Hello,

We are a consumer brand selling pool equipment through dealers, and we have our products made under contract. We need a corded four-wheel robotic pool cleaner for owners who no longer want to brush and vacuum by hand. We expect to sell 20,000 a year. It is a middle-priced product, so cost matters, but it must not feel cheap.

It should clean the floor and climb the walls, brushing a path at least 250 mm wide at 0.2 m/s or more. It should steer itself and draw at least 15 m³/h through clean filters. It must hold 4 litres of leaves and sand, up to 1 kg, and the owner must be able to empty it without turning it over.

It plugs into our existing poolside supply: 24 V, 7.5 A, through an 18 m floating cable, 8 mm across, with a third core for commands. The robot may be rated at 140 W at most.

Our storage bays take 460 × 460 mm and 600 mm of height. Without the cable it should weigh no more than 8.5 kg dry. People will lift it out while it is still full of water, so allow 270 N on the handle, and 150 N from someone leaning on it.

It works down to 5 m (IP68), in chlorinated water of 5 to 40 °C, and then stands in the sun. Its colour must last. Expect two hours a day for three seasons. It must meet IEC 60335-1, including the 100 N pull on the cable, and a child's finger (5.6 mm probe) must not reach any pump blades through the outlet.

Our dealers do the repairs. They should be able to change brushes and tyres at the counter with ordinary hand tools.

Processes and suppliers are your choice.

Regards,
Product management

---

**Holding on to a wall with a jet**

The robot must press itself on floor and wall, and it must pull dirt through a filter. One vertical propeller does both: it draws water in at the floor and throws it out of the top. I estimate 17 m³/h, or 4.7 l/s. The outlet grille has about 29 cm² open, so the thrust is ρQ²/A = 1000 × 0.0047² / 0.0029 = 7.6 N.

That is little, so the robot must be nearly weightless in water. I aim for 3 N, flooded. On a wall this needs a friction coefficient of 3 / 7.6 = 0.4. A kilogram of sand adds about 6 N under water, and then it will not climb. More thrust needs more power, and there is none: the pump takes 4.2 A and the two drives 0.7 A each, so 5.6 A × 24 V = 134 W of the 140 allowed.

A tilted jet could also push the robot along and save the drive motors. At 45° only 5.4 N would still press it down, and it could not steer. I keep the jet vertical and drive the wheels.

The pump stands in the middle. Over one axle it would leave room for a single large basket, but the other axle would then get none of the thrust. So there are two baskets, one at each end, over floor slots of 28 × 140 mm. Each is 75 × 228 × 187 mm outside and holds about 2.6 litres. They lift out under hinged lids. Twelve mesh windows of 60 × 132 mm give 950 cm², so water passes the clean mesh at only 0.05 m/s. The hull itself is the suction chamber, so each lid closes on a seat along three sides and a lip along the fourth.

The propeller is 77 mm across with a pitch of 39 mm. At about 2,500 rpm, after the cable's voltage drop, it would move 1.63 m/s × 44.8 cm² = 26 m³/h without slip, which leaves room for the losses.

**Two motors for four wheels and a brush**

The tyres are 180 mm across on a 232 mm wheelbase. They stand 19 mm beyond the body at each end, so a tyre meets the wall first. Steering needs the two sides driven separately. A motor at each wheel would do it, but two more gearmotors add 0.78 kg, which uses most of the mass in hand, and two more shafts to seal. I use one gearmotor a side and a gear train.

Each motor gives 0.7 N m at 111 rpm. An 18-tooth pinion drives an upper idler, the brush gear, two lower idlers and two 80-tooth wheel gears. The wheels turn at 25 rpm, which is 0.235 m/s. The torque is 0.7 × 80/18 = 3.1 N m before losses, and I count on 2.5. At the tyre that is 28 N a side, far more than the grip can use; the reserve is for grit, seals and needles.

The teeth are module 2, 8 mm wide, in acetal, with 0.35 mm backlash so that fine sand passes. At the peak of 4.6 N m a tooth carries 4.6 / 0.08 = 58 N, or about 12 MPa at the root of a small gear. The pinion runs on a pin of its own, so the motor shaft takes only torque. The idlers, too, turn on 6 mm stainless pins and the wheels on stub axles moulded on the tub, all lubricated by water.

The brush is in two halves on a fixed 8 mm axle. Its surface runs 1.5 times as fast as the robot travels, so it scrubs. Alternate needle rows reach 28 and 30 mm from an axis 28 mm above the floor, so only the long ones bend, by 2 mm. They take about 2 N off the wheels. The needles cover 277 mm, less a strip of 11 mm where the halves meet.

**Dry at five metres**

Five metres of water is 0.5 bar. Motors and board share one housing of glass-filled PP, 80 × 230 mm in plan, with 3 mm walls. Its floor spans 74 mm, so the stress is 0.5 × 0.05 × 74² / 3² = 15 MPa with its edges held. Creep in the warm housing is not worked out yet; it may call for ribs across the floor, inside, as the brush tunnel lies only 3 mm below it. The 3 mm O-ring lies in a 2.3 mm groove, a squeeze of 23%.

Each shaft passes two greased lip seals. Plain ones serve the slow drives. The pump shaft rubs at 1.2 m/s, so it gets pressure seals rated for 3 bar at 3,000 rpm. They sit in a turned aluminium end shield, because the pump motor sheds some 25 W and a plastic cover would keep that in. The pump is brushless, as it runs the full two hours every day; the gearmotors are not, and their maker must confirm the same life.

**A handle that floats**

Foam in the handle's heads and air in its grip keep the robot upright as it sinks. The righting moment, about 0.35 N m by estimate, must stay below the 7.6 N × 0.116 m = 0.88 N m with which the jet holds it on a wall. So the remaining lift, two foam blocks, lies low in the tub.

The handle swings 27° each way. Upright, its heads would clear a rising basket by only 12 mm; leaning away, it leaves room for the hand.

Lifting puts 270 N on the grip. Taken as a beam of 324 mm between the arms, the 32 × 2 mm tube sees 270 × 324 / 4 / 1330 = 16 MPa. Someone leaning with 150 N on the tilted handle makes 150 × 0.113 = 17 N m. Two lugs on the deck stop it at a radius of 17 mm, so each takes 500 N on a face of 9 × 7 mm, or 8 MPa.

Lifting also spreads the arms, and so pulls on the cemented joints at the tube's ends, with 270 × 324 / (8 × 248) = 44 N at most. If one parted, the tube could slip out and a robot full of water fall on someone's feet. So a 2.9 mm screw goes through the floor of each socket into a rib of the tube. Its 4.7 mm of full thread see 44 / (π × 2.9 × 4.7) = 1 MPa, little for ASA; how far a loose tube would pry on the screws is still to be worked out. Sealant must go under their heads to keep the air in the grip, and is not in the model yet.

**Making and building it**

At 20,000 a year nearly everything is injection moulded. A thermoformed tub would be cheaper to tool, but could not carry stub axles, pin holes and screw bosses. The shell is ASA, coloured right through, because it stands the sun unpainted. Tyres, flaps and needles are TPE, and hubs glass-filled PP. The grip is sawn from an extrusion; the brackets and hinge lugs are stamped stainless steel. Motors, seals, gear pins, screws and connectors are bought.

The motor unit is closed and leak-tested first, without the cable, and screwed into the tub. The brushes go in from below, gears, gear covers and wheels from the sides, then the baskets from above. The cable enters through a strain relief, is clamped under the bridge, and loops down to a wet plug on the motor unit, with enough slack to hold the top 150 mm above the tub. Deck and rim ends close it. A pull on the cable presses the clamp against its bosses, not on its screws.

To change a brush, a dealer pulls the plugs over the axle's ends, takes out one screw and draws the axle sideways. A wheel comes off after its cap and one screw, and the tyre is then pulled off the rim.

**Against the brief**

Cleaning the walls first, as I ask below, is not yet in the model that follows. The buyer's answer on it holds up the release, and so does the load test of the grip joints.

- Size: met, 412 × 400 mm in 460 × 460, and 509 mm of 600 high with the handle upright.
- Mass: met by estimate, 7.5 kg of 8.5.
- Power: 134 W and a little for the board, with almost nothing to spare. These are nominal currents, so it must be measured; over 140 W, the propeller needs less pitch.
- Supply and cable: met, 4.2 + 2 × 1.25 = 6.7 A of the 7.5 with both drives at their limit; the 8 mm cable has the third core.
- Speed: 0.235 m/s at 24 V, and about 0.21 after the cable's drop of some 10%. That is too close to 0.2 to call met untested; if it falls short, the gearheads need a lower ratio. Steering: a drive on each side allows it; its software is to be tested.
- Brushed width: met, 277 − 11 = 266 mm against 250; the 11 mm strip in the middle is swept only by suction.
- Flow: to be tested; 17 m³/h is an estimate.
- Debris: met for volume, about 5.2 litres against 4; 1 kg on the baskets' snap-on floors is to be tested. Emptying: met, from above.
- Walls: to be tested with leaves; missed with a full kilogram of sand. The pump has no more power to draw, so I ask the buyer: may the robot clean the walls first, while its baskets are light, and keep to the floor once they are heavy?
- Handle loads: to be tested. The sums above reach 16 MPa, a third of ASA's strength, but leave out the arms and a lean on one side, and I have not worked out the cemented grip joints. All this must be done before release. The lifting test must also be passed without cement, on the two grip screws alone.
- Cable pull and the rest of IEC 60335-1: to be tested.
- Finger probe: met as drawn; the largest circle that passes the grille is 5.3 mm, so the moulding has only 0.3 mm to spare and must be tried with the probe.
- Depth, 40 °C water and three seasons: to be tested, above all seal wear, motor heat and acetal in chlorine.
- Lasting colour: to be tested by weathering.
- Repairs: met, with screwdrivers: one screw frees the brushes, and one each wheel. Yearly volume: suits the tooling. Cost: not costed, and needed before tools are ordered. Feel: to be judged on the first mouldings.

The trim is the touchiest point. A third of a litre of trapped air cancels the 3 N, so every pocket needs a bleed hole at its top, and those holes must stay clear. The wheels alone would keep about 10 ml each behind the tyre's lip, 0.4 N in all, so each hub has nine such holes, and the air leaves as the wheel turns.

design.py (build123d, millimetres) builds the pieces and their assembly, and ends with product, the parts list, where each made piece names the folder of its shop programs. Its other words: bodies: what moves as one, the first standing still; joins: how the copies of a body hold; joints: a tree, each at 0 in the pose drawn; after: joints that move first; holds_by: the pair that keeps a setting, or hand, or load; stops: copies that meet at the end of a range; couples: gears, screws, belts and cables; rolls: how it runs on the floor; cables: drawn only; order: each copy with the way it comes from, and how far; show: about six seconds of the product at work; comes_out: pulls right out; along: threaded on before the wire is fixed; limbs: a latch, tab or flap that bends as part of its piece; carries: the load of its use; yearly: how many are made in a year; spec: the ratings, loads, sizes and flows of such a product; turn: leaves its place by turning; drives: what moves each axis. Part 1 of 3:

FILE: design.py
"""Corded four-wheel robotic pool cleaner. X is travel, Y is across, Z is up; the right side is -Y."""
from functools import cache
from math import acos, atan2, cos, degrees, hypot, pi, radians, sin, sqrt, tan

from build123d import *


# Mouldings
WALL = 2.5
DRAFT, FIT_DRAFT = 1.0, 0.6
LEAN = tan(radians(FIT_DRAFT))
PILOT, CLEAR, BOSS = 3.35, 4.6, 8.4  # for 4.2 screws in plastics
SMALL_PILOT, SMALL_CLEAR, SMALL_BOSS = 2.3, 3.3, 6.4  # for 2.9 screws

# Wheels. Pieces on the side of the tub count their z outward from the gear plane.
WHEEL_X, WHEEL_R = 116, 90
GEAR_Y = 148
TYRE_IN, TYRE_OUT = 13, 52
TYRE_BEVEL = (3.5, 1.5)  # round its side: wide, deep
TREAD_R, TYRE_MOUTH_R, RIM_R = 86.5, 68, 82.6
KNOBS, KNOB_R = 50, 5
TYRE_STRETCH, TYRE_KEYS, TYRE_KEY, TYRE_TURN = 0.3, 9, (6, 7.5), 2.5  # keys in the hub's rim: count, width and depth, angle from a knob
CAP_R, CAP_HOOK_R, CAP_NOTCH_ANGLE = 67.3, 65, 83
HUB_FACE, HUB_WEB, HUB_SCREW_R = 48.5, 31, 45
STUB_D, STUB_END, STUB_BOSS_END = 28, 37.8, 18
SLEEVE_D = 33.6  # the wheel gear's bush

# Gear train on each side: pinion, upper idler, brush gear, two idlers, two wheel gears
MODULE, BACKLASH, FACE_WIDTH, PRESSURE_ANGLE = 2, 0.35, 8, 20
SMALL_TEETH, WHEEL_TEETH = 18, 80
THRUST = 0.3  # hubs stand proud of the teeth
PIN_D, PIN_LENGTH, PIN_BOSS, PINION_HUB_D = 6, 20, 10.4, 13.6  # the small gears run on ISO 2338 stainless pins
PIN_PRESS, PIN_SLIP, PIN_RUN = PIN_D - 0.06, PIN_D + 0.12, PIN_D + 0.2  # the holes that hold them, locate on them and turn on them
IDLER_PIN_Z, PINION_PIN_Z = -7.5, -1  # their inner ends
BRUSH_Z = 28
STEP, REACH = MODULE * SMALL_TEETH, MODULE * (SMALL_TEETH + WHEEL_TEETH) / 2
SPAN = hypot(WHEEL_X, WHEEL_R - BRUSH_Z)
IDLER_ANGLE = atan2(WHEEL_R - BRUSH_Z, WHEEL_X) - acos((STEP**2 + SPAN**2 - REACH**2) / (2 * STEP * SPAN))
IDLER_X, IDLER_Z = STEP * cos(IDLER_ANGLE), BRUSH_Z + STEP * sin(IDLER_ANGLE)
IDLERS = [(0, BRUSH_Z + STEP), (-IDLER_X, IDLER_Z), (IDLER_X, IDLER_Z)]
DRIVE_Z = BRUSH_Z + 2 * STEP

# Brushes
NEEDLE_ROWS, NEEDLES, NEEDLE_PITCH, NEEDLE_TIP, NEEDLE_TAPER = 12, 19, 7, 1.6, 2
NEEDLE_REACH = (28, 30)  # by turns, a row that sweeps the pool's floor and one that bends on it by 2 and scrubs
NEEDLE_STAGGER = 5 / NEEDLE_ROWS  # of a pitch, from row to row, so that their tracks close up
CORE_R, CORE_IN, SLEEVE_OUT, SLEEVE_WALL = 15, -146.8, -5.5, 2.4
SLEEVE_STRETCH = 0.4
AXLE_D, AXLE_END, AXLE_WELL, AXLE_WASHER = 8, 174, 12.6, (4.3, 12, 1)  # DIN 9021 M4 washers

# Tub
TUB_WALL, FLOOR_Z, SIDE_Y = 3, 24, 147.5
SIDE_LOW, SIDE_HIGH = 143.7, 145.3  # inside of the side wall, at the floor and at the top
TUB_END = [(158, FLOOR_Z), (176.5, 150), (183.5, 175), (184.2, 215)]  # x, z of the end wall
TUB_CORNER = [(135.5, FLOOR_Z), (181.3, 215)]  # x, z where the corner facet leaves the side
TUNNEL_R = 31  # over the brushes
INTAKE_X, INTAKE, COLLAR_TOP, INTAKE_LIP = 111, (28, 140), 39, 17
DRAIN_Y, DRAIN, DRAIN_STUDS = 112, (44, 24), [(-14, -19), (14, -19)]
STUD_D, STUD_BARB, FLAP = 3.4, 4.8, 1.5  # the flaps hang on barbed studs
VENT_AT, WELL_END = (127.5, 186), [(129.3, 193.6), (140.8, 175.5)]  # air vent, and the slanted end of a wheel well
BLEED, TUNNEL_BLEEDS = 3, (-100, 0, 100)  # every pocket has such a hole at its top, so that it floods as the robot is set in
POST_D, POST_BLEED = 20, (1.6, 5.3)  # under the motor unit; its bleed hole, and how far out that lies
TRIM_X, TRIM_FLOAT, TRIM_RIB_Y = 48, (15, 80, 180), 55  # a foam block on edge at each side of the motor unit

# Rim: its seam and the lip under it sag toward the middle
RIM_X, RIM_Y, RIM_CORNER = 187.6, 188, 50
RIM_BAND = [(187, 0), (215, 2), (243, 8)]  # z, and how far the band leans in there
RIM_TOP = [(0, 217.2), (47, 220.2), (100, 226.6), (145, 234.2), (170, 237.3), (200, 238)]
SEAM, LIP, SAG_R = (187.2, 6), (177.2, 7), 600  # height of the vee's point, and its slope in degrees
GAP, LAP = 0.3, 3  # between deck and rim ends; a ledge of the deck lies under that seam
DECK_SCREWS = [(sx * 60, sy * 173) for sx in (-1, 1) for sy in (-1, 1)]
END_SCREWS = [(x, sy * y) for x, y in ((118, 173), (160, 161)) for sy in (-1, 1)]
BOSS_RISE = 12  # of the tub's bosses over the seam

# Deck and lids
DOME = [(0, 269.5, 14.5), (90, 259.9, 12.4), (180, 231, 6.2)]  # x, height of the crown, its fall to the recess wall
RECESS_Y, BRIDGE_X = 160, 48
LID_IN, LID_OUT, LID_CORNER_X, LID_Y, LID_GAP = 52, 162, 151, 146, 0.6
BRIDGE_EDGE, LID_LIP_X, LID_LIP, LID_LIP_GAP, SEAT_X = LID_IN - 1.7, 48.3, 1.7, 0.15, 73.5  # the hull is the pump's suction chamber: a lip and a seat shut each lid's gap
RECESS_X, RECESS_WIDTH, RECESS_FLOOR, RECESS_FIN = (122, 147), 64, 230, 2  # finger recess, from and to; thumb and finger pinch the fin across its middle
HINGE_X, HINGE_Z, HINGE_Y, HINGE_PIN, LID_OPEN = 61, 260, 41, 4.5, 130
HINGE_PIN_LENGTH, HINGE_NOTCH = 2, 7.2
LUG, LUG_SCREW_X, LUG_FOOT_Z, LUG_REACH = 1.2, 44, 248, (9, 18)  # stainless hinge lugs
LUG_YS = [HINGE_Y + THRUST + LUG, -HINGE_Y - THRUST]
LATCH_ROOT, LATCH_TIP, LATCH_Z, LATCH_BEND = -19, 12, 230, 4.5
BARB_Y, BARB_WIDTH = LATCH_TIP - 4.5, 8
KEEPER_X, KEEPER_Z = LID_OUT + 0.9, LATCH_Z + 4.9  # the deck's edge over each barb: its nose and its underside
KEEPER_LAND, KEEPER_DRAFT, KEEPER_LEAD_IN = 0.5, 4, 37  # the nose's height and its lean, and the slope above it in degrees
DUCT_R, GRILLE_Z, DUCT_FLANGE_Z, DUCT_FOOT, VANES = 40, 268.2, 252, 220, 20
GUARD_RINGS, GUARD_RING, VANE_DEPTH = (26.9, 33.9), 1.8, 9  # no opening passes a child's finger of 5.6
BRIDGE_RIB_X, BRIDGE_RIB_DROP, BRIDGE_BLEEDS = 33, 13, [(16, -47), (-16, 47)]
DUCT_SCREWS = [(sx * 24, sy * 45) for sx in (-1, 1) for sy in (-1, 1)]
RELIEF_Y, RELIEF_Z, RELIEF_HEIGHT, RELIEF_NECK, CABLE_D = 64, 266, 52.5, 16, 8
CLAMP_Z, CLAMP, CLAMP_GAP, CLAMP_BITE = 250, (34, 22), 0.3, 0.6  # the cable's clamp under the bridge: its top, width and height; for each half
CLAMP_SCREW, CLAMP_EAR, CLAMP_EAR_X = (11.5, -14), 3, 15

# Gear covers
COLUMN_FACE, FLANK, ARCH_R, ARCH_BEVEL = 36, (8.6, 11), 99, 17.7
SKIRT = [(15, 12), (40, 15.4, 20), (53, 22.6, 2), (40.5, 38), (37, 41), (15, 41)]  # the column's foot flares out into the wings: its outline,
SKIRT_SWEEP = [(17, 33), (35, 18.5), (56, 11)]  # and its hollow sweep, as x and height
COVER_SCREWS, COVER_CAP = [(-21, 176.5), (7, 176.5)], (7.6, 7)  # each lies under a round cap
COVER_SEAT, COVER_WELL, CAP_PRESS = 12, 6.4, 0.25

# Handle: X across the arm, Y along it from the pivot
PIVOT_Z, HANDLE_LEAN = 233, 27
ARM_Y, ARM_DEPTH = 162, 14
HEAD_R, HEAD_V, HEAD_CORNER = 61.5, 237.5, 38
HEAD_SIDE_R, HEAD_SIDE_ANGLE = 75, 22.5
CHIN = [(193, 12), (203, 32), (217, 54)]  # the step on the head's inner face: along the arm, and depth
HEAD_SCREWS = [(-51, 231.5), (51, 231.5)]
FOOT_R, FOOT_FLANK, FOOT_WAIST, SHOULDER = 15.5, 22, 14, (32, 51.5)  # the arrowhead: the angle of its flanks, where they turn in, and its corners
SHELL_SIDE, SHELL_END, NOTCH_Z = 32, 52, 16
GRIP_V, GRIP_D, GRIP_WALL, GRIP_KEY = 248, 32, 2, (6.4, 5.2)  # a rib inside the tube sets both heads in line
GRIP_PORT = 12  # height over the tube's axis of the hole along its rib, which takes a screw at each end
FOAM_TOP, FOAM_INSET = 1, 4.6
HANDLE_PIN_D, HANDLE_PIN_Y, HANDLE_PIN_FLANGE = 14, 155.6, 22
STOP_R, STOP_ANGLE, STOP_Y = (12.5, 21.5), 30, 170  # a lug on the deck stands in each hollow foot

# Sealed motor unit
UNIT, UNIT_FLOOR, UNIT_SPLIT, UNIT_WALL, UNIT_FLANGE = (80, 230), 65, 123, 3, 4.3
UNIT_SCREWS = [(sx * 49.5, y) for sx in (-1, 1) for y in (-84, -28, 28, 84)] + [(sx * 22, sy * 124.5) for sx in (-1, 1) for sy in (-1, 1)]
UNIT_FEET = [(sx * 49, sy * 129) for sx in (-1, 1) for sy in (-1, 1)]
COVER_FLANGE, HOOD_Z, TOWER_Z = 3.5, 150, 202
CORD, GROOVE, GROOVE_IN = 3, (4, 2.3), -0.4  # the groove's inner wall, from the housing's outside
SHAFT_D, SHAFT_FLAT, SEAL_D, SEAL_W, SEAL_Y = 8, 3, 22, 7, 116  # seals 8 x 22 x 7, in seats to DIN 3760
SEAL_LEAD_IN, SHAFT_LEAD_IN = 1.2, 1
GEARMOTOR_Y, GEARMOTOR_D, GEARMOTOR_LENGTH, GEARMOTOR_PCD, SHAFT_END_Y = 106.5, 36, 88, 28, 143.5
GEARMOTOR_NOSE, SADDLE_Y = (16, 9), 38  # the nose holds the output's ball bearing, and is the pilot in the housing's wall
BRACKET, BRACKET_Z, BRACKET_SCREW_X, BRACKET_REACH = 1.5, 78, 24, 12
PUMP_Z, PUMP_PITCH, PUMP_SEAL_Z = 190, 47.14, 194.5  # NEMA 23 flange
SHIELD_D, SHIELD_FLANGE, SHIELD_SHOULDER, SHIELD_PAD = 50, 55, 3.8, 0.8  # heights from the pump motor's face
SHIELD_GROOVE, SHIELD_CORD = (46.4, 8, 11.3), 2.5  # diameter, from, to
SOCKET_AT, SOCKET_SEAL, SOCKET_SQUEEZE = (14, 94), 1.5, 0.3  # the supply's wet plug, M16 x 1.5 through the cover
PROPELLER_Z, PROPELLER_HUB, PROPELLER_R, PROPELLER_PITCH, BLADES, BLADE_SWEEP = 224, 17, 38.5, 39, 3, 76
BLADE_THICKNESS = (0.6, 1.5, 1.8, 1.8, 1.5, 1.1, 0.6)  # at the tip, in even steps from the leading edge to the trailing one
BLADE_CAMBER, BLADE_ROOT = 0.8, 2  # the rise of its arch, and how many times thicker it is at the root
BOARD, BOARD_Y, BOARD_Z, BOARD_T = (62, 72), -72, 140, 1.6
BOARD_HOLES = [(sx * 26, sy * 30) for sx in (-1, 1) for sy in (-1, 1)]

# Filter baskets
BASKET, BASKET_Z, BASKET_HEIGHT, BASKET_WALL, BASKET_DRAFT = (75, 228), 32, 187, 2, 0.75
WINDOW, WINDOW_PITCH, WINDOW_Z, MESH = (60, 132), 68, 111, 0.5
ROOF_BLEEDS = [(sx * 20, sy * 70) for sx, sy in ((1, 1), (-1, -1))]
LOOP = 31.2  # it ends just under the lid, which keeps the basket on its collar
CHIMNEY, FLAP_STUDS, FLOOR_HOOK_Y = 28, [(-11.5, y) for y in (-50, 0, 50)], 70

SIDES = [Location(), Rot(0, 0, 180)]
RIGHT = Location(Plane.XZ.offset(GEAR_Y))


def outline(points):
    """A flat face through corners (x, y), or (x, y, radius) where they are rounded."""
    area = sum(a[0] * b[1] - b[0] * a[1] for a, b in zip(points, points[1:] + points[:1]))
    face = Face(Wire.make_polygon([p[:2] for p in (points if area > 0 else points[::-1])]))
    for x, y, radius in (p for p in points if len(p) == 3):
        face = face.fillet_2d(radius, [face.vertices().sort_by_distance((x, y, 0))[0]])
    return face


def section(points):
    """The same, upright in the XZ plane."""
    return Plane.XZ * outline(points)


def both_ways(points):
    """Half an outline, and its mirror image about x = 0."""
    return points + [(-p[0], *p[1:]) for p in points[::-1] if p[0]]


def oblong(length, width, radius=0, at=(0, 0)):
    corners = [(at[0] + sx * length / 2, at[1] + sy * width / 2) for sx, sy in ((1, 1), (-1, 1), (-1, -1), (1, -1))]
    return outline([(*c, radius) if radius else c for c in corners])


def strip(start, end, width):
    """The plan of a rib between two points."""
    (xa, ya), (xb, yb) = start, end
    return Pos((xa + xb) / 2, (ya + yb) / 2) * Rot(0, 0, degrees(atan2(yb - ya, xb - xa))) * oblong(hypot(xb - xa, yb - ya), width)


def prism(face, z0, z1, draft=DRAFT):
    """The face at z0, drawn up or down to z1; it narrows by the draft."""
    way = (0, 0, abs(z1 - z0))
    solid = Solid.extrude_taper(face, way, draft) if draft else Solid.extrude(face, way)
    return Pos(0, 0, z0) * (solid if z1 > z0 else solid.mirror(Plane.XY))


def cone(d, z0, z1, at=(0, 0), draft=FIT_DRAFT):
    """A round of d at z0 that narrows toward z1; with a negative draft it widens."""
    height, plane = abs(z1 - z0), Plane((*at, z0), x_dir=(1, 0, 0), z_dir=(0, 0, z1 - z0))
    return Solid.make_cone(d / 2, d / 2 - height * tan(radians(draft)), height, plane) if draft else Solid.make_cylinder(d / 2, height, plane)


def rod(d, z0, z1, at=(0, 0)):
    return cone(d, z0, z1, at, 0)


def slab(x0, x1, y0, y1, z0, z1):
    return Solid.make_box(x1 - x0, y1 - y0, z1 - z0, Plane((x0, y0, z0)))


def turns(count, start=0):
    return [Rot(0, 0, start + k * 360 / count) for k in range(count)]


def polar(r, angle):
    return (r * cos(angle), r * sin(angle))


def flatted(play, z0, z1, draft=0):
    """A motor shaft with its flat, or the socket for it."""
    return cone(SHAFT_D + 2 * play, z0, z1, draft=draft) & prism(oblong(20, 20, 0, (SHAFT_FLAT + play - 10, 0)), z0, z1, draft)


def shaft_socket(z0, z1):
    """The socket for a motor shaft, and its lead-in."""
    return [flatted(0.16, z0, z1, FIT_DRAFT), flatted(0.7, z0, z0 + 1, 30)]


def motor_shaft(z0, z1, flat):
    """Its end is tapered and its flat runs out in a ramp, so that they pass the lips of the seals."""
    r = SHAFT_D / 2
    with BuildPart() as shaft:
        revolve(section([(0, z0), (r, z0), (r, z1 - 2 * SHAFT_LEAD_IN), (r - 0.7, z1), (0, z1)]), Axis.Z)
        extrude(section([(SHAFT_FLAT, z1), (SHAFT_FLAT, z1 - flat), (r, z1 - flat - 2 * SHAFT_LEAD_IN), (r, z1)]), r, both=True, mode=Mode.SUBTRACT)
    return shaft.part


@cache
def gear_outline(teeth):
    """Involute teeth with full round roots; the first tooth points along X."""
    pitch, alpha = MODULE * teeth / 2, radians(PRESSURE_ANGLE)
    base, tip, root = pitch * cos(alpha), pitch + MODULE, pitch - 1.25 * MODULE
    foot = max(base, pitch - 0.85 * MODULE)
    involute = lambda r: tan(acos(base / r)) - acos(base / r)
    half = lambda r: (pi * MODULE - BACKLASH) / (4 * pitch) + involute(pitch) - involute(r)
    radii = [foot + (tip - foot) * (k / 4) ** 1.5 for k in range(5)]
    edges, step = [], 2 * pi / teeth
    for a in (k * step for k in range(teeth)):
        rising, falling = [polar(r, a - half(r)) for r in radii], [polar(r, a + half(r)) for r in radii[::-1]]
        edges += [Edge.make_spline([Vector(p) for p in rising]), Edge.make_three_point_arc(rising[-1], polar(tip, a), falling[0]), Edge.make_spline([Vector(p) for p in falling]),
                  Edge.make_three_point_arc(falling[-1], polar(root, a + step / 2), polar(foot, a + step - half(foot)))]
    return Face(Wire(edges))


def hook(length, width, barb, thick=2):
    """A snap arm that rises along Z. Its front is at x = 0, and the barb catches at that length, toward +X."""
    lean = length * LEAN
    with BuildPart() as arm:
        extrude(section([(-thick - lean, 0), (-lean, 0), (0, length), (barb, length), (barb, length + 0.6), (-0.9, length + 4), (-thick, length + 4)]), width, both=True)
        add(prism(oblong(20, width), 0, length + 4), mode=Mode.INTERSECT)
    return arm.part


def hook_window(length, width):
    """The notch beside a snap arm, through which its barb is moulded."""
    back = section([(-(length + 6) * LEAN, -6), (10, -6), (10, length + 0.3), (0, length + 0.3), (0, length), (-length * LEAN, 0)])
    return Solid.extrude(Pos(0, width, 0) * back, (0, -2 * width, 0)) & prism(oblong(40, width + 12 * tan(radians(DRAFT))), -6, length + 1)


def angle_piece(upright, foot, thick, level):
    """A sheet bracket: the upright lies in XY, and is bent up at y = level into the foot, given as (x, z) corners."""
    with BuildPart() as bracket:
        extrude(upright, thick)
        left, right = min(p[0] for p in foot), max(p[0] for p in foot)
        with BuildSketch(Plane.YZ.offset(left)):
            with Locations((level + 2 * thick, 2 * thick)):
                Circle(2 * thick)
                Circle(thick, mode=Mode.SUBTRACT)
                Rectangle(2 * thick, 2 * thick, align=Align.MAX, mode=Mode.INTERSECT)
        extrude(amount=right - left)
        extrude(Pos(0, level, 0) * section(foot), thick, dir=(0, 1, 0))
    return bracket.part


def sag_z(curve, x):
    """Height of the seam or the lip at x."""
    point, slope = curve[0], radians(curve[1])
    return point + abs(x) * tan(slope) if abs(x) > SAG_R * sin(slope) else point + SAG_R / cos(slope) - sqrt(SAG_R**2 - x * x)


def under_sag(curve, lift=0.0, reach=260):
    """The side view of all that lies under the seam or the lip."""
    point, end = curve[0] + lift, sag_z(curve, reach) + lift
    return outline([(reach, -60), (reach, end), (0, point, SAG_R), (-reach, end), (-reach, -60)])


def under_seam(lift=0.0):
    return Solid.extrude(Plane.XZ.offset(-260) * under_sag(SEAM, lift), (0, -520, 0))


def under_flange(lift=0.0):
    """The tub's flange rises outward by the draft of the side cores."""
    rise = tan(radians(BASKET_DRAFT))
    middle = Plane.XZ * under_sag(LIP, lift - RIM_Y * rise)
    return Solid.extrude(middle, (0, 260, 260 * rise)).fuse(Solid.extrude(middle, (0, -260, 260 * rise)))


def tub_body(wall, low, high):
    """The tub under its flange, less a wall; low and high are its half widths."""
    (x0, z0), *rows = TUB_END
    with BuildPart() as body:
        extrude(section(both_ways([(x0 - wall * 0.9, z0 + wall, 8 - wall), *[(x - wall, z) for x, z in rows]])), 200, both=True)
        extrude(Plane.YZ * outline(both_ways([(low, z0 - 1), (high, rows[-1][1] + 1)])), 200, both=True, mode=Mode.INTERSECT)
        (xa, za), (xb, zb) = TUB_CORNER
        normal = Vector(-0.38, 1, 0).cross(Vector(xb - xa, 0, zb - za)).normalized()
        for sx, sy in ((1, 1), (1, -1), (-1, 1), (-1, -1)):
            out = Vector(sx * normal.X, sy * normal.Y, normal.Z)
            split(bisect_by=Plane(Vector(sx * xa, sy * SIDE_Y, za) - out * wall, z_dir=out), keep=Keep.BOTTOM)
    return body.part


def tub_tray(wall):
    """The flange with its lip, less a wall."""
    return prism(oblong(2 * (RIM_X - 0.9 - wall), 2 * (RIM_Y + 0.3 - wall), RIM_CORNER - wall), 212, 172) - under_flange(wall * 1.1)


def tunnel(radius, half):
    """The arch over the brushes."""
    flare = radians(6)
    with BuildPart() as arch:
        with BuildSketch(Plane.XZ):
            with BuildLine():
                x, z = radius * cos(flare), BRUSH_Z + radius * sin(flare)
                ThreePointArc((x, z), (0, BRUSH_Z + radius), (-x, z))
                Polyline((x, z), (x + z * tan(flare), 0), (-x - z * tan(flare), 0), (-x, z))
            make_face()
        extrude(amount=half + 2, both=True)
        add(prism(oblong(100, 2 * half), 0, 70, BASKET_DRAFT), mode=Mode.INTERSECT)
    return arch.part


def boss_top(x):
    return round(sag_z(SEAM, x) + BOSS_RISE, 1)


POST_TOP = UNIT_SPLIT - UNIT_FLANGE
TOP_SCREWS = DECK_SCREWS + [(s * x, s * y) for s in (1, -1) for x, y in END_SCREWS]
DRAINS = [side * Pos(x, DRAIN_Y, FLOOR_Z) for side in SIDES for x in (-INTAKE_X, INTAKE_X)]


def intake(wall, z0, z1):
    return prism(oblong(INTAKE[0] + 2 * wall, INTAKE[1] + 2 * wall, 5 + wall, (INTAKE_X, 0)), z0, z1, FIT_DRAFT)


def tub_side_fittings():
    """Stub axles, bosses for the gear cover and the ribs that end the wheel wells."""
    root = SIDE_Y - GEAR_Y
    with BuildPart() as fittings:
        for sx in (-1, 1):
            at = (sx * WHEEL_X, WHEEL_R)
            add(cone(STUB_D, root, STUB_END, at))
            add(cone(STUB_D - 5.4, STUB_END, root, at), mode=Mode.SUBTRACT)
            add(prism(oblong(4.3, 8, 0, (at[0], WHEEL_R + 12.5)), STUB_END + 0.1, STUB_END - 3.2), mode=Mode.SUBTRACT)  # keys the retainer
            add(cone(BOSS, STUB_BOSS_END, root, at, -FIT_DRAFT))
            add(cone(PILOT + 0.15, STUB_BOSS_END, root, at), mode=Mode.SUBTRACT)
            (xa, ya), (xb, yb) = WELL_END
            add(prism(outline([(sx * x, y) for x, y in ((xa, ya), (xb, yb), (xb + 2, yb + 1.3), (xa + 2.6, ya + 0.5))]), root, FLANK[1]))
        add([cone(SMALL_BOSS, COVER_SEAT, root, at, -FIT_DRAFT) for at in COVER_SCREWS])
        add([cone(SMALL_PILOT + 0.1, COVER_SEAT, root + 1, at) for at in COVER_SCREWS], mode=Mode.SUBTRACT)
    return fittings.part


def vents(z0, z1):
    return [Pos(sx * VENT_AT[0], VENT_AT[1]) * Rot(0, 0, sx * 20) * prism(oblong(2.6, 4.6, 1.1), z0, z1, FIT_DRAFT) for sx in (-1, 1)]


def tub_side_holes():
    pins = [hole for at in IDLERS for hole in (rod(PIN_PRESS, 0, IDLER_PIN_Z, at), cone(PIN_D + 1.2, 0, -1.1, at, 30))]
    return [cone(PINION_HUB_D + 1.2, 0, -7, (0, DRIVE_Z)), *pins, *vents(0, -7)]


def pin_pad(x, z):
    """Inside the side wall, it takes an idler's pin; it runs down to the floor or the tunnel."""
    depth = -IDLER_PIN_Z + 0.5
    with BuildPart() as pad:
        add(prism(oblong(PIN_BOSS, depth, 0, (x, SIDE_Y - 1.5 - depth / 2)), z + PIN_BOSS / 2, max(z - 12, FLOOR_Z + 1), -FIT_DRAFT))
        fillet(pad.faces().sort_by(Axis.Z)[-1].edges().filter_by(Axis.Y), PIN_BOSS / 2 - 0.6)
    return pad.part


def trim_ribs():
    """They hold a trim float on both sides and at its ends."""
    (thick, _, length), low = TRIM_FLOAT, FLOOR_Z + 1
    ribs = [prism(oblong(9, 2, 0, (TRIM_X + s * (thick / 2 + 4.4), y)), low, top, FIT_DRAFT) for s, top in ((-1, 42), (1, 60)) for y in (-TRIM_RIB_Y, TRIM_RIB_Y)]
    return ribs + [prism(oblong(2, 9, 0, (TRIM_X, s * (length / 2 + 4.4))), low, 48, FIT_DRAFT) for s in (-1, 1)]


def make_tub():
    with BuildPart() as tub:
        add([tub_body(0, SIDE_Y, SIDE_Y), tub_tray(0)])
        add(tub_body(TUB_WALL, SIDE_LOW, SIDE_HIGH) - tunnel(TUNNEL_R + TUB_WALL, 160), mode=Mode.SUBTRACT)
        add(tub_tray(WALL), mode=Mode.SUBTRACT)
        add(under_seam(), mode=Mode.INTERSECT)
        add([side * piece for side in SIDES for piece in trim_ribs() + [pin_pad(*at) for at in IDLERS]])
        add(tunnel(TUNNEL_R, SIDE_Y - 2.6), mode=Mode.SUBTRACT)
        add(tunnel(CORE_R + 1.3, 160), mode=Mode.SUBTRACT)
        add([cone(BLEED, BRUSH_Z + TUNNEL_R - 1, UNIT_FLOOR, (0, y)) for y in TUNNEL_BLEEDS], mode=Mode.SUBTRACT)
        # Intakes: a lip toward the pool floor, and a collar that locates the basket
        for side in SIDES:
            add([side * intake(WALL, FLOOR_Z + 1, COLLAR_TOP), side * intake(WALL, FLOOR_Z + 1, INTAKE_LIP)])
            add(side * intake(0.1, INTAKE_LIP, COLLAR_TOP), mode=Mode.SUBTRACT)
            add([side * prism(oblong(BASKET[0] - 10, 2, 0, (INTAKE_X, y)), FLOOR_Z + 1, BASKET_Z - BASKET_WALL) for y in (-84, 84)])
        # Drains with three bars, and holes for their flaps' studs
        for place in DRAINS:
            with BuildSketch(place):
                SlotOverall(*DRAIN)
                with GridLocations(11, 0, 3, 1):
                    Rectangle(2.2, 30, mode=Mode.SUBTRACT)
            extrude(amount=TUB_WALL, mode=Mode.SUBTRACT)
            add([place * cone(STUD_D + 0.1, 0, TUB_WALL, at) for at in DRAIN_STUDS], mode=Mode.SUBTRACT)
        # Hollow posts for the motor unit
        add([cone(POST_D, FLOOR_Z + 1, POST_TOP - 15, at, DRAFT) for at in UNIT_FEET] + [cone(BOSS, POST_TOP, POST_TOP - 16, at, -FIT_DRAFT) for at in UNIT_FEET])
        add([cone(POST_D - 2 * WALL, FLOOR_Z, POST_TOP - 18, at, DRAFT) for at in UNIT_FEET] + [cone(PILOT + 0.15, POST_TOP, POST_TOP - 15, at) for at in UNIT_FEET], mode=Mode.SUBTRACT)
        add([rod(POST_BLEED[0], POST_TOP - 19, POST_TOP - 14, (x + POST_BLEED[1], y)) for x, y in UNIT_FEET], mode=Mode.SUBTRACT)
        # Bosses for deck and rim ends
        add([cone(BOSS, boss_top(x), sag_z(LIP, x) + 1.2, (x, y), -FIT_DRAFT) for x, y in TOP_SCREWS])
        add([cone(PILOT + 0.15, boss_top(x), sag_z(LIP, x) + 2.6, (x, y)) for x, y in TOP_SCREWS], mode=Mode.SUBTRACT)
        for side in SIDES:
            add(side * RIGHT * tub_side_fittings())
            add([side * RIGHT * hole for hole in tub_side_holes()], mode=Mode.SUBTRACT)
    return tub.part


@cache
def dome(drop):
    """All that lies under the arched top, lowered by drop."""
    wires = []
    for x, crown, fall in [(-x, c, f) for x, c, f in DOME[:0:-1]] + DOME:
        top, edge = crown - drop, crown - drop - fall * (170 / RECESS_Y) ** 2
        wires.append(Wire([Edge.make_three_point_arc((x, -170, edge), (x, 0, top), (x, 170, edge)),
                           *Wire.make_polygon([(x, 170, edge), (x, 170, 190), (x, -170, 190), (x, -170, edge)], close=False).edges()]))
    return Solid.make_loft(wires)


@cache
def under_ledge(drop):
    """All that lies under the rim's top, lowered by drop."""
    with BuildPart() as body:
        with BuildSketch(Plane.XZ.offset(-200)):
            with BuildLine():
                top = Spline([(x, z - drop) for x, z in [(-x, z) for x, z in RIM_TOP[:0:-1]] + RIM_TOP])
                Polyline(top @ 1, (200, 180), (-200, 180), top @ 0)
            make_face()
        extrude(amount=400, dir=(0, -1, 0))
    return body.part


@cache
def rim(wall):
    """The band round the top with its ledge, less a wall."""
    cx, cy, low, high = RIM_X - RIM_CORNER, RIM_Y - RIM_CORNER, RIM_BAND[0][0], RIM_BAND[-1][0]
    with BuildSketch(Plane.XZ) as profile:
        with BuildLine():
            side = ThreePointArc([(RIM_CORNER - lean - wall, z) for z, lean in RIM_BAND])
            Polyline(side @ 1, (0, high), (0, low), side @ 0)
        make_face()
    with BuildPart() as band:
        add(slab(-cx, cx, -cy, cy, low, high))
        for turn, x, y, run in zip(turns(4), (cx, -cx, -cx, cx), (cy, cy, -cy, -cy), (cy, cx, cy, cx)):
            add([Pos(x, y) * turn * Solid.revolve(profile.sketch.face(), 90, Axis.Z), Pos(x, y) * turn * Solid.extrude(profile.sketch.face(), (0, -2 * run, 0))])
        add(under_ledge(wall), mode=Mode.INTERSECT)
        fillet(band.faces().filter_by(lambda face: face.center().Z > 200).sort_by(SortBy.AREA)[-1].edges(), 4.5 - wall)
    return band.part


@cache
def top_body(wall):
    """Rim and arched top as one, less a wall: deck and rim ends are cut from it."""
    with BuildPart() as hump:
        add(prism(oblong(2 * (172 - wall), 2 * (RECESS_Y + 0.9 - wall)), 205, 275, 1.2))
        add(dome(wall), mode=Mode.INTERSECT)
        fillet([e for e in hump.edges() if e.center().Z > 245 and e.length > 300], 3.5 - wall)
        add(rim(wall))
    return hump.part


def lid_outline(grow=0.0, inner=LID_IN, corner=12):
    with BuildSketch() as plan:
        with BuildLine():
            bow = ThreePointArc((LID_CORNER_X + grow * 0.85, -LID_Y - grow), (LID_OUT + grow, 0), (LID_CORNER_X + grow * 0.85, LID_Y + grow))
            Polyline(bow @ 1, (inner, LID_Y + grow), (inner, -LID_Y - grow), bow @ 0)
        make_face()
        fillet([v for v in plan.vertices() if v.X > LID_CORNER_X - 20], corner + grow)
    return plan.face()


def lid_opening():
    return prism(lid_outline(LID_GAP, BRIDGE_EDGE), 215, 280, 0)


def latch_pocket(wall):
    """The room for a lid's latch, with a wall: the seat runs on round it."""
    return prism(oblong(8.1 + 2 * wall, LATCH_TIP - LATCH_ROOT + 11 + 2 * wall, 1 + wall, (LID_OUT - 4.35, (LATCH_TIP + LATCH_ROOT - 3) / 2)), LATCH_Z - 1 - wall, 250, -FIT_DRAFT)


def barb_rooms():
    """A barb's way down past its keeper, and its room under it. They meet in line with the nose, where cavity and core shut."""
    nose = lambda z: (KEEPER_X + (z - KEEPER_Z) * tan(radians(KEEPER_DRAFT)), z)
    low, floor, land = 220, LATCH_Z - 1, KEEPER_Z + KEEPER_LAND
    way = section([(LID_OUT - 1, floor), nose(floor), nose(land), (nose(land)[0] + 4 * tan(radians(KEEPER_LEAD_IN)), land + 4), (LID_OUT - 1, land + 4)])
    room = section([nose(low), (LID_OUT + 5.5, low), (LID_OUT + 5, KEEPER_Z), nose(KEEPER_Z)])
    plan = oblong(20, BARB_WIDTH + 1.2, 0, (LID_OUT, BARB_Y))
    return Solid.extrude(way, (0, 20, 0)) & prism(plan, floor, 250, -FIT_DRAFT), Solid.extrude(room, (0, 20, 0)) & prism(plan, low, 250, FIT_DRAFT)


@cache
def deck_plan(grow):
    """The deck between the rim ends, seen from above."""
    with BuildPart() as body:
        with BuildSketch(Plane.XY.offset(170)):
            with BuildLine():
                bow = ThreePointArc((158 + grow, -163.5 - grow), (171 + grow, 0), (158 + grow, 163.5 + grow))
                Line(bow @ 1, (0, 163.5 + grow))
                Line(bow @ 0, (0, -163.5 - grow))
                mirror(about=Plane.YZ)
            plan = make_face()
            fillet([v for v in plan.vertices() if abs(v.X) > 100], 28 + grow)
        extrude(amount=120)
    return body.part


@cache
def deck_zone(gap):
    """The deck's share of the top; the rim ends have the rest."""
    with BuildPart() as zone:
        with BuildSketch(Plane.XZ):
            with BuildLine():
                seam = ThreePointArc((117 + gap, 194), (103.5 + gap, 209.5), (98.3 + gap, 231))
                Polyline(seam @ 1, (95 + gap, 290), (0, 290))
                Polyline(seam @ 0, (117 + gap, 170), (0, 170))
                mirror(about=Plane.YZ)
            make_face()
        extrude(amount=260, both=True)
        add(deck_plan(gap))
    return zone.part


def screw_wells(spots, wall):
    """Wells for the screws from above, less a wall; a socket under each takes the tub's boss."""
    return [cone(13.8 - 2 * wall, boss_top(x) + (wall or -2), 245, (x, y), -DRAFT) for x, y in spots]


def well_holes(spots):
    return [hole for x, y in spots for hole in (cone(9.2, boss_top(x) + WALL, 250, (x, y), -DRAFT), rod(CLEAR, 195, 240, (x, y)), rod(BOSS + 0.5, boss_top(x), 195, (x, y)))]


def handle_bore():
    return Plane.XZ * cone(HANDLE_PIN_D + 0.5, HANDLE_PIN_Y - 2, 260, (0, PIVOT_Z), -FIT_DRAFT)


def handle_room(start):
    """The way of the slide that forms the handle's lug; it leaves a flat on the ledge."""
    return Plane.XZ * prism(oblong(23, 35.4, 0, (0, RIM_TOP[0][1] + 17.6)), start, 260, -0.7)


def handle_lug():
    """It ends the handle's swing both ways."""
    plan = outline(both_ways([polar(r, radians(90 - STOP_ANGLE)) for r in STOP_R]))
    return Plane.XZ * Pos(0, PIVOT_Z) * prism(plan, RECESS_Y - 1, STOP_Y, FIT_DRAFT)


def lug_cores():
    """Two pins core the lug and the pad behind it."""
    return [Plane.XZ * cone(2.9, STOP_Y + 1, RECESS_Y - 1, (x, PIVOT_Z + 15)) for x in (-3.3, 3.3)]


LUG_SCREWS = [(LUG_SCREW_X, y - reach) for y in LUG_YS for reach in LUG_REACH]
CLAMP_EARS = [(s * CLAMP_EAR_X, RELIEF_Y) for s in (-1, 1)]


def make_deck():
    skin = top_body(WALL / 2)
    with BuildPart() as deck:
        add(top_body(0))
        add(prism(oblong(20, 2 * ARM_Y - 0.5), 212, PIVOT_Z + 9.5, FIT_DRAFT))  # pads behind the handle's feet
        add(top_body(WALL), mode=Mode.SUBTRACT)
        add(under_seam(), mode=Mode.SUBTRACT)
        add(deck_zone(0), mode=Mode.INTERSECT)
        # Seams down the recess walls mark the bridge
        seam = Rot(1.2, 0, 0) * prism(outline([(-1.6, 1), (0, -0.8), (1.6, 1)]), 0, 37, 0)
        add([side * Pos(sx * BRIDGE_X, RECESS_Y + 0.56, 221) * seam for side in SIDES for sx in (-1, 1)], mode=Mode.SUBTRACT)
        # A seat along three sides of each opening, with a pocket and a keeper for the latch, and a ledge under the seam of each rim end
        seat = (prism(lid_outline(4.1, SEAT_X), 215, 280, 0) - prism(lid_outline(-4.5, 70), 215, 280, 0) - dome(5) + latch_pocket(2)) & skin
        ledge = (deck_plan(LAP) - deck_plan(-2)) & slab(100, 200, -200, 200, 200, 250) & under_ledge(WALL - 0.5)
        ledge = ledge - under_ledge(WALL + 1.8) - (deck_plan(LAP + 1) - deck_plan(0) - under_ledge(WALL + 0.05)) - screw_wells(END_SCREWS, -0.3)
        for side in SIDES:
            add([side * seat, side * ledge])
            for room in (lid_opening() - dome(WALL + 0.05), latch_pocket(0), *barb_rooms()):
                add(side * room, mode=Mode.SUBTRACT)
        add([well & skin for well in screw_wells(DECK_SCREWS, 0)])
        add(well_holes(DECK_SCREWS), mode=Mode.SUBTRACT)
        # Under the bridge: a collar for the duct, two ribs, bosses for duct, hinge lugs and cable clamp, a braced pad behind each lug of the handle
        ribs = [prism(oblong(1.8, 2 * RECESS_Y - 3, 0, (s * BRIDGE_RIB_X, 0)), 272, 236, FIT_DRAFT) - dome(BRIDGE_RIB_DROP) for s in (-1, 1)]
        collar = cone(2 * DUCT_R + 9.8, DUCT_FLANGE_Z + WALL, 272, draft=-FIT_DRAFT)
        add([piece & dome(WALL / 2) for piece in (*ribs, collar, *(cone(BOSS, CLAMP_Z, 272, at, -FIT_DRAFT) for at in CLAMP_EARS))])
        bosses = [(at, DUCT_FLANGE_Z + WALL) for at in DUCT_SCREWS] + [((s * x, s * y), LUG_FOOT_Z + LUG) for s in (1, -1) for x, y in LUG_SCREWS]
        add([cone(SMALL_BOSS, z, 272, at, -FIT_DRAFT) & dome(WALL / 2) for at, z in bosses])
        add([cone(SMALL_PILOT + 0.1, z, min(z + 13, 265), at) for at, z in bosses], mode=Mode.SUBTRACT)
        back, low = HANDLE_PIN_Y + 0.2, PIVOT_Z - 11
        brace = prism(outline(both_ways([(14.2, RECESS_Y - 1.4), (14.2, back - 26), (11.6, back - 26), (11.6, back)])), 262, low, FIT_DRAFT) & dome(WALL / 2)
        brace = split(brace, Plane((0, back - 3, low), z_dir=(0, 3, 2)), mode=Mode.PRIVATE)
        add([side * brace for side in SIDES])
        add([side * handle_room(ARM_Y) for side in SIDES], mode=Mode.SUBTRACT)
        add([side * handle_lug() for side in SIDES])
        add([side * hole for side in SIDES for hole in (handle_bore(), *lug_cores())] + [cone(2 * DUCT_R + 6.3, 245, 275)] + [rod(BLEED, 260, 275, at) for at in BRIDGE_BLEEDS], mode=Mode.SUBTRACT)
        # Flat seat of the strain relief
        add(rod(33, RELIEF_Z - WALL, 272, (0, RELIEF_Y)) & dome(WALL / 2))
        add([rod(28.6, RELIEF_Z, 275, (0, RELIEF_Y)), rod(RELIEF_NECK, 255, 275, (0, RELIEF_Y))] + [cone(PILOT + 0.15, CLAMP_Z, RELIEF_Z - 2.2, at) for at in CLAMP_EARS], mode=Mode.SUBTRACT)
    return deck.part


def make_rim_end():
    with BuildPart() as end:
        add(top_body(0))
        add([top_body(WALL), under_seam(), deck_zone(GAP), slab(-260, 0, -260, 260, 150, 300)], mode=Mode.SUBTRACT)
        split(bisect_by=Plane.YZ.offset(RIM_X - 1.4), keep=Keep.BOTTOM)  # a narrow land along the seam takes the gate
        add([well & top_body(WALL / 2) for well in screw_wells(END_SCREWS, 0)])
        add(well_holes(END_SCREWS), mode=Mode.SUBTRACT)
    return end.part


def finger_recess(wall):
    inner, outer = RECESS_X
    return prism(oblong(outer - inner + 2 * wall, RECESS_WIDTH + 2 * wall, 3 + wall, ((inner + outer) / 2, 0)), 254, RECESS_FLOOR - wall, 2)


def hinge_notches():
    width = HINGE_PIN_LENGTH + LUG + 0.2
    return [slab(LID_IN - 5, HINGE_X + HINGE_NOTCH, y, y + width, HINGE_Z, 275) for y in (HINGE_Y, -HINGE_Y - width)]


def make_filter_lid():
    under = dome(WALL / 2)
    with BuildPart() as lid:
        add(prism(lid_outline(), 215, 280, 0))
        add(dome(0), mode=Mode.INTERSECT)
        add(dome(WALL), mode=Mode.SUBTRACT)
        add(finger_recess(2) & under)
        add(finger_recess(0), mode=Mode.SUBTRACT)
        add(prism(oblong(RECESS_X[1] - RECESS_X[0] + 1, RECESS_FIN, 0, (sum(RECESS_X) / 2, 0)), 254, RECESS_FLOOR - 1, -FIT_DRAFT) & finger_recess(1) & dome(0.5))
        # A lip along the hinged edge shuts against the bridge from below, and sinks away from it as the lid opens
        lip = (slab(LID_LIP_X, LID_IN + 2, -LID_Y, LID_Y, 240, 280) & dome(WALL - 0.5)) - dome(WALL + LID_LIP_GAP + LID_LIP)
        add(lip - (slab(0, LID_IN, -200, 200, 240, 280) - dome(WALL + LID_LIP_GAP)))
        # Hinge: an ear and a pin beside each notch
        for sy in (-1, 1):
            with BuildSketch(Plane.XZ.offset(-sy * (HINGE_Y - 1.3)), mode=Mode.PRIVATE) as ear:
                add(outline([(HINGE_X - 6, 270), (HINGE_X - 2.5, HINGE_Z - 3.5, 2), (HINGE_X + 3, HINGE_Z - 3.5, 2), (HINGE_X + 12, 270)]))
            add(extrude(ear.sketch, 1.3, both=True, mode=Mode.PRIVATE) & under)
        add(hinge_notches(), mode=Mode.SUBTRACT)
        add([Plane.XZ * rod(HINGE_PIN, sy * HINGE_Y, sy * (HINGE_Y + HINGE_PIN_LENGTH), (HINGE_X, HINGE_Z)) for sy in (-1, 1)])
        # Latch: a beam along the free edge, whose barb clicks under the deck's keeper and lets go at a lift of some 10 N on the fin
        add(prism(oblong(2.6, LATCH_TIP - LATCH_ROOT + 5, 0, (LID_OUT - 2.7, (LATCH_TIP + LATCH_ROOT - 5) / 2)), 241, LATCH_Z + 2.2, FIT_DRAFT) & under)
        slot = [(-5.8, LATCH_ROOT), (-4, LATCH_ROOT), (-4, LATCH_TIP), (-1.4, LATCH_TIP), (-1.4, LATCH_ROOT), (2, LATCH_ROOT - 3), (2, LATCH_TIP + 2), (-8, LATCH_TIP + 2)]
        add(Pos(LID_OUT, 0) * prism(outline(slot), 225, 250, 0), mode=Mode.SUBTRACT)
        barb = section([(-2.5, 0), (-0.3, 0), (1.9, 3), (1.9, 3.5), (-1.6, 7.7), (-2.5, 7.7)])
        extrude(Pos(LID_OUT, BARB_Y, LATCH_Z) * barb, BARB_WIDTH / 2, both=True)
    return lid.part


def column(wall):
    """The column between the wheels with its two arches, less a wall."""
    bevel = radians(ARCH_BEVEL)
    with BuildPart() as body:
        add(prism(oblong(2 * WHEEL_X + 70, 220, 0, (0, 120.5 + wall)), 2, COLUMN_FACE - wall, 7.5))
        with BuildSketch(mode=Mode.PRIVATE) as arch:
            SlotCenterToCenter(120, 2 * (ARCH_R + wall / cos(bevel) + tan(bevel)), rotation=90)
        add([Pos(sx * WHEEL_X, WHEEL_R - 60) * prism(arch.face(), COLUMN_FACE + 1, 1, ARCH_BEVEL) for sx in (-1, 1)], mode=Mode.SUBTRACT)
        fillet([e for e in body.faces().sort_by(Axis.Z)[-1].edges() if e.geom_type == GeomType.CIRCLE or abs(e.center().X) < 30 and 20 < e.center().Y < WHEEL_R], 4 - wall)
    return body.part


def skirt(wall):
    """The flared foot of the column, less a wall."""
    (xa, za), middle, end = [(x, z - wall * 1.15) for x, z in SKIRT_SWEEP]
    with BuildPart() as body:
        with BuildSketch(Plane.XZ):
            with BuildLine():
                sweep = ThreePointArc((xa, za), middle, end)
                Polyline(sweep @ 1, (end[0], 0), (0, 0))
                Line(sweep @ 0, (0, za))
                mirror(about=Plane.YZ)
            make_face()
        extrude(amount=-WHEEL_R)
        with BuildSketch(mode=Mode.PRIVATE) as plan:
            add(outline(both_ways(SKIRT)))
            if wall:
                offset(amount=-wall * 0.9, kind=Kind.INTERSECTION)
        add(prism(plan.face(), FLANK[0] - 0.5, COLUMN_FACE, 7.5), mode=Mode.INTERSECT)
    return body.part


def cover_bounds():
    """The gear cover ends under the tub's flange, and at the ends of the wheel wells."""
    (xa, ya), (xb, yb) = WELL_END
    return prism(outline(both_ways([(xb - 0.2, -20), (xb - 0.2, yb), (2 * xa - xb - 0.2, 2 * ya - yb)])), COLUMN_FACE + 0.1, 0, FIT_DRAFT) & RIGHT.inverse() * under_flange(-0.3)


def make_gear_cover():
    """It sits on the three idlers' pins, and so sets the pinion and the brush axle to them."""
    inner, skin, room = COLUMN_FACE - WALL, column(WALL / 2) + skirt(WALL / 2), column(WALL) + skirt(WALL)
    seat, brush, drive = AXLE_END - GEAR_Y - THRUST, (0, BRUSH_Z), (0, DRIVE_Z)
    with BuildPart() as cover:
        add([column(0), skirt(0)])
        add(slab(-200, 200, 0, 250, 0, FLANK[0]), mode=Mode.SUBTRACT)
        with BuildSketch(Plane.XY.offset(FLANK[0])):
            add(outline(both_ways([(15, 11.3), (40, 14.8, 20), (60, 25.5, 2), (48, 39.5), (40.5, 49.5, 1), (27, 41), (15, 41)])))
            with Locations(brush):
                Circle(20.6)
        extrude(amount=FLANK[1] - FLANK[0])
        add(room, mode=Mode.SUBTRACT)
        add([cone(COVER_WELL + 3.4, COVER_SEAT, inner, at, -FIT_DRAFT) for at in COVER_SCREWS])
        add(cover_bounds(), mode=Mode.INTERSECT)
        add([hole for at in COVER_SCREWS for hole in (cone(COVER_WELL, COVER_SEAT + WALL, COLUMN_FACE + 1, at, -FIT_DRAFT), rod(SMALL_CLEAR + 0.3, COVER_SEAT, inner, at))], mode=Mode.SUBTRACT)
        add(vents(COLUMN_FACE, FLANK[0]), mode=Mode.SUBTRACT)
        # Bosses for the gears' pins, tied to each other and to the column's flanks by ribs
        ribs = [strip(brush, (0, DRIVE_Z + 30), 1.6)] + [strip((-30, y), (30, y), 1.6) for y in (IDLERS[0][1], DRIVE_Z)]
        add([piece & skin for piece in [cone(PIN_BOSS, FLANK[0], inner, at, -FIT_DRAFT) for at in (*IDLERS, drive)] + [prism(rib, inner, 14, FIT_DRAFT) for rib in ribs]])
        for at, d, end in [(at, PIN_SLIP, IDLER_PIN_Z) for at in IDLERS] + [(drive, PIN_PRESS, PINION_PIN_Z)]:
            add([rod(d, FLANK[0], end + PIN_LENGTH, at), cone(d + 0.8, FLANK[0], FLANK[0] + 0.7, at, 30), cone(PIN_D - 1, end + PIN_LENGTH, COLUMN_FACE, at) & room], mode=Mode.SUBTRACT)
        # With one screw out, the brush axle draws out sideways and the brushes drop
        add([cone(12.8, FLANK[0], inner, brush, -FIT_DRAFT), cone(AXLE_WELL + 4.2, seat - WALL, inner, brush, -FIT_DRAFT)])
        add([rod(AXLE_D + 0.12, FLANK[0], seat, brush), cone(AXLE_D + 1, FLANK[0], FLANK[0] + 0.8, brush, 30), cone(AXLE_WELL, seat, COLUMN_FACE + 1, brush, -FIT_DRAFT)], mode=Mode.SUBTRACT)
    return cover.part


def make_screw_cap():
    """It hides a screw of the gear cover; z = 0 lies on the cover."""
    r, (d, high) = COVER_WELL / 2 + (COLUMN_FACE - COVER_SEAT - WALL) * LEAN, COVER_CAP
    with BuildPart() as cap:
        shank = [(r + CAP_PRESS, 0), (r + CAP_PRESS - 7 * LEAN, -7), (r - 0.4, -8.5), (r - 1.9, -8.5)]
        revolve(section([(0, high), (d / 2 - high * LEAN, high, 0.6), (d / 2, 0), *shank, (r - 2.1, high - 1.8), (0, high - 1.8)]), Axis.Z)
    return cap.part

def make_screw_plug():
    """It hides the screw of the brush axle; z = 0 lies on the gear cover."""
    r = AXLE_WELL / 2
    with BuildPart() as plug:
        barbs = [point for z in (-4.6, -2.6) for point in ((r - 0.1, z), (r + 0.45, z + 1.2), (r, z + 1.2))]
        revolve(section([(0, 0.5), (4, 0.5), (4.3, 0.9), (7.3, 0.9, 0.4), (7.3, 0), (r, 0), *barbs[::-1], (r - 1.5, -4.6), (r - 1.6, -1), (0, -1)]), Axis.Z)
    return plug.part


def make_tyre():
    bead, bore = TYRE_IN + WALL, RIM_R - TYRE_STRETCH
    with BuildPart() as tyre:
        tread = lambda z: TREAD_R + 0.2 - (z - TYRE_IN) * LEAN
        revolve(section([(0, TYRE_IN), (tread(TYRE_IN), TYRE_IN), (tread(TYRE_OUT - TYRE_BEVEL[1]), TYRE_OUT - TYRE_BEVEL[1]), (TREAD_R - TYRE_BEVEL[0], TYRE_OUT), (0, TYRE_OUT)]), Axis.Z)
        with BuildPart(mode=Mode.PRIVATE) as knob:
            add(cone(2 * KNOB_R, TYRE_IN, TYRE_OUT - 2.5, (WHEEL_R - KNOB_R, 0)))
            fillet(knob.edges().sort_by(Axis.Z)[-1], 2.5)
        add([turn * knob.part for turn in turns(KNOBS)])
        revolve(section([(0, TYRE_IN), (bore + WALL * LEAN, TYRE_IN), (bore - (HUB_FACE - bead) * LEAN, HUB_FACE),
                         (TYRE_MOUTH_R, HUB_FACE), (TYRE_MOUTH_R, HUB_FACE + 1.8), (TYRE_MOUTH_R + 4, TYRE_OUT), (0, TYRE_OUT)]), Axis.Z, mode=Mode.SUBTRACT)
        # Keys carry the drive, and six lips catch behind the hub's rim
        add([turn * prism(oblong(3.4, TYRE_KEY[0], 0, (RIM_R - 0.9, 0)), HUB_FACE + 0.5, HUB_FACE - TYRE_KEY[1]) for turn in turns(TYRE_KEYS, TYRE_TURN)])
        add([turn * slab(RIM_R - 1.6, RIM_R + 1, -3.5, 3.5, TYRE_IN, bead) for turn in turns(6)])
    return tyre.part


CAP_HOOK = (HUB_FACE - HUB_WEB + 0.3, 16)  # length and width of the cap's three snap arms
CAP_HOOKS = [turn * Pos(CAP_HOOK_R, 0, HUB_FACE + 0.1) * Rot(180, 0, 0) for turn in turns(3)]


def cap_body(drop):
    """All that lies under the cap's face: a band, a step down, and a shallow dome."""
    face = HUB_FACE + 2.3 - drop
    with BuildPart() as body:
        with BuildSketch(Plane.XZ) as profile:
            with BuildLine():
                crown = TangentArc((0, face + 0.8), (48.5 - drop * 0.3, face - 2.6), tangent=(1, 0))
                Polyline(crown @ 1, (53 + drop * 0.3, face + 0.7), (62, face), (CAP_R + drop, face), (CAP_R + drop, 20), (0, 20), crown @ 0)
            make_face()
            fillet([v for v in profile.vertices() if 45 < v.X < 55], 3.5)
        revolve(axis=Axis.Z)
    return body.part


def make_hub_cap():
    with BuildPart() as cap:
        add(cap_body(0))
        add(cap_body(2.3), mode=Mode.SUBTRACT)
        add([place * hook(*CAP_HOOK, 1.0) for place in CAP_HOOKS])
        add([place * (hook_window(*CAP_HOOK) & slab(-5, 20, -20, 20, -7, 2)) for place in CAP_HOOKS], mode=Mode.SUBTRACT)
    return cap.part


def head_outline(inset=0.0, size=1.0):
    """The float's head, or a smaller one round the grip."""
    r, corner = HEAD_R * size - inset, HEAD_CORNER * size - inset
    v = GRIP_V + (HEAD_V - GRIP_V) * size
    side, turn = HEAD_SIDE_R * size - inset, radians(HEAD_SIDE_ANGLE)
    x, y = r - side * (1 - cos(turn)), v - side * sin(turn)
    with BuildSketch() as plan:
        with BuildLine():
            RadiusArc((-r, v), (-x, y), -side)
            RadiusArc((-x, y), (x, y), -x / cos(turn))
            RadiusArc((x, y), (r, v), -side)
            RadiusArc((r, v), (r - corner, v + corner), -corner)
            Line((r - corner, v + corner), (corner - r, v + corner))
            RadiusArc((corner - r, v + corner), (-r, v), -corner)
        make_face()
    return plan.face()


def arm_body(wall):
    """Head, shank and arrowhead foot, less a wall."""
    top, (tip, v) = ARM_DEPTH - wall, SHOULDER
    with BuildPart() as head:
        add(prism(head_outline(wall), 0, top, 2))
        fillet(head.faces().sort_by(Axis.Z)[-1].edges(), 9.5 - wall)
    with BuildPart() as body:
        flank = radians(FOOT_FLANK)
        point = -FOOT_R / sin(flank)
        corners = both_ways([(0, point, FOOT_R), ((FOOT_WAIST - point) * tan(flank), FOOT_WAIST, 120), (tip, v, 5.5), (11.5, v, 5), (16.2, 171, 8), (22, 181, 4), (22, 200)])
        with BuildSketch(mode=Mode.PRIVATE) as plan:
            add(outline(corners))
            if wall:
                offset(amount=-wall)
        add(prism(plan.face(), 0, top))
        fillet(body.faces().sort_by(Axis.Z)[-1].edges(), 2.2 - wall * 0.6)
        add(head.part)
    return body.part


def screw_notches(wall, z0, z1):
    """The recesses for the two screws of a head; they open to its sides."""
    width = 11.6 + 2 * wall
    return [prism(outline([(x * 44.8 / 51 - wall * x / 51, y - width / 2, width / 2 - 0.2), (x * 1.4, y - width / 2), (x * 1.4, y + width / 2), (x * 44.8 / 51 - wall * x / 51, y + width / 2, width / 2 - 0.2)]), z1, z0)
            for x, y in HEAD_SCREWS]


def make_handle_arm():
    inner, skin = ARM_DEPTH - WALL, arm_body(WALL / 2)
    with BuildPart() as arm:
        add(arm_body(0))
        add(arm_body(WALL), mode=Mode.SUBTRACT)
        add([notch & skin for notch in screw_notches(2.2, 0, ARM_DEPTH)])
        add(screw_notches(0, WALL, ARM_DEPTH + 0.1) + [rod(CLEAR, 0, 5, at) for at in HEAD_SCREWS], mode=Mode.SUBTRACT)
        # Crossed ribs in the shank, two that carry its walls on through the foot, and the keyed socket of the pin
        wall = lambda s, v: (s * (10.3 + (v - SHOULDER[1]) * 0.04), v)
        ribs = [strip(wall(s, v), wall(-s, v + 24), 1.8) for s in (-1, 1) for v in range(53, 150, 24)] + [strip(wall(s, 58), (s * 19.4, 12.5), 2.4) for s in (-1, 1)]
        add([prism(rib, inner, 1, FIT_DRAFT) for rib in ribs] + [cone(HANDLE_PIN_D + 4.4, 0, inner, draft=-FIT_DRAFT)])
        # Two buttresses between socket and rim meet the deck's lug
        buttress = outline([(6, 0.12), (4, -7.6), (14.6, -3.9, 1.2), (16, -7), (26, -3.2), (26, 0.12)])
        stop = Rot(0, 0, 90 - STOP_ANGLE - HANDLE_LEAN) * prism(buttress, inner, 1, FIT_DRAFT) & skin
        add([stop, stop.mirror(Plane.YZ)])
        add(cone(HANDLE_PIN_D + 0.2, 0, inner), mode=Mode.SUBTRACT)
        add([cone(SMALL_BOSS, 0, inner, draft=-FIT_DRAFT), prism(oblong(HANDLE_PIN_D + 2, 1.8), inner, 1, FIT_DRAFT)])
        add(cone(SMALL_PILOT + 0.1, 0, inner), mode=Mode.SUBTRACT)
    return arm.part


def over_chin(wall):
    """All that lies beyond the step on the head's inner face, with a wall."""
    (va, za), (vb, zb), (vc, zc) = CHIN
    step = [(160, za - 2 - wall), (va + wall * 0.65, za - wall, 3 + wall), (vb + wall * 0.87, zb - wall * 0.5, 8), (vc + wall * 1.2, zc), (160, zc)]
    return Plane.YZ * prism(outline(step), -70, 70, 0)


def shell_body(wall):
    """The inner half of a float's head, which runs out into the grip."""
    with BuildPart() as body:
        loft([head_outline(wall), Pos(0, 0, SHELL_SIDE - wall * 0.55) * head_outline(wall, 0.975), Pos(0, 0, SHELL_END - wall) * head_outline(wall * 0.7, 0.7)], ruled=True)
        fillet([e for e in body.edges() if abs(e.center().Z - SHELL_SIDE + wall * 0.55) < 0.1], 12 - wall)
        add(over_chin(wall), mode=Mode.SUBTRACT)
    return body.part


def shell_bleeds():
    """Notches in the shell's rim; on either stop of the handle one of them is its highest point."""
    return [Pos(s * (HEAD_R - HEAD_CORNER), HEAD_V) * Rot(0, 0, -s * HANDLE_LEAN) * slab(-2.5, 2.5, HEAD_CORNER - 4, HEAD_CORNER + 1, 0, 1.5) for s in (-1, 1)]
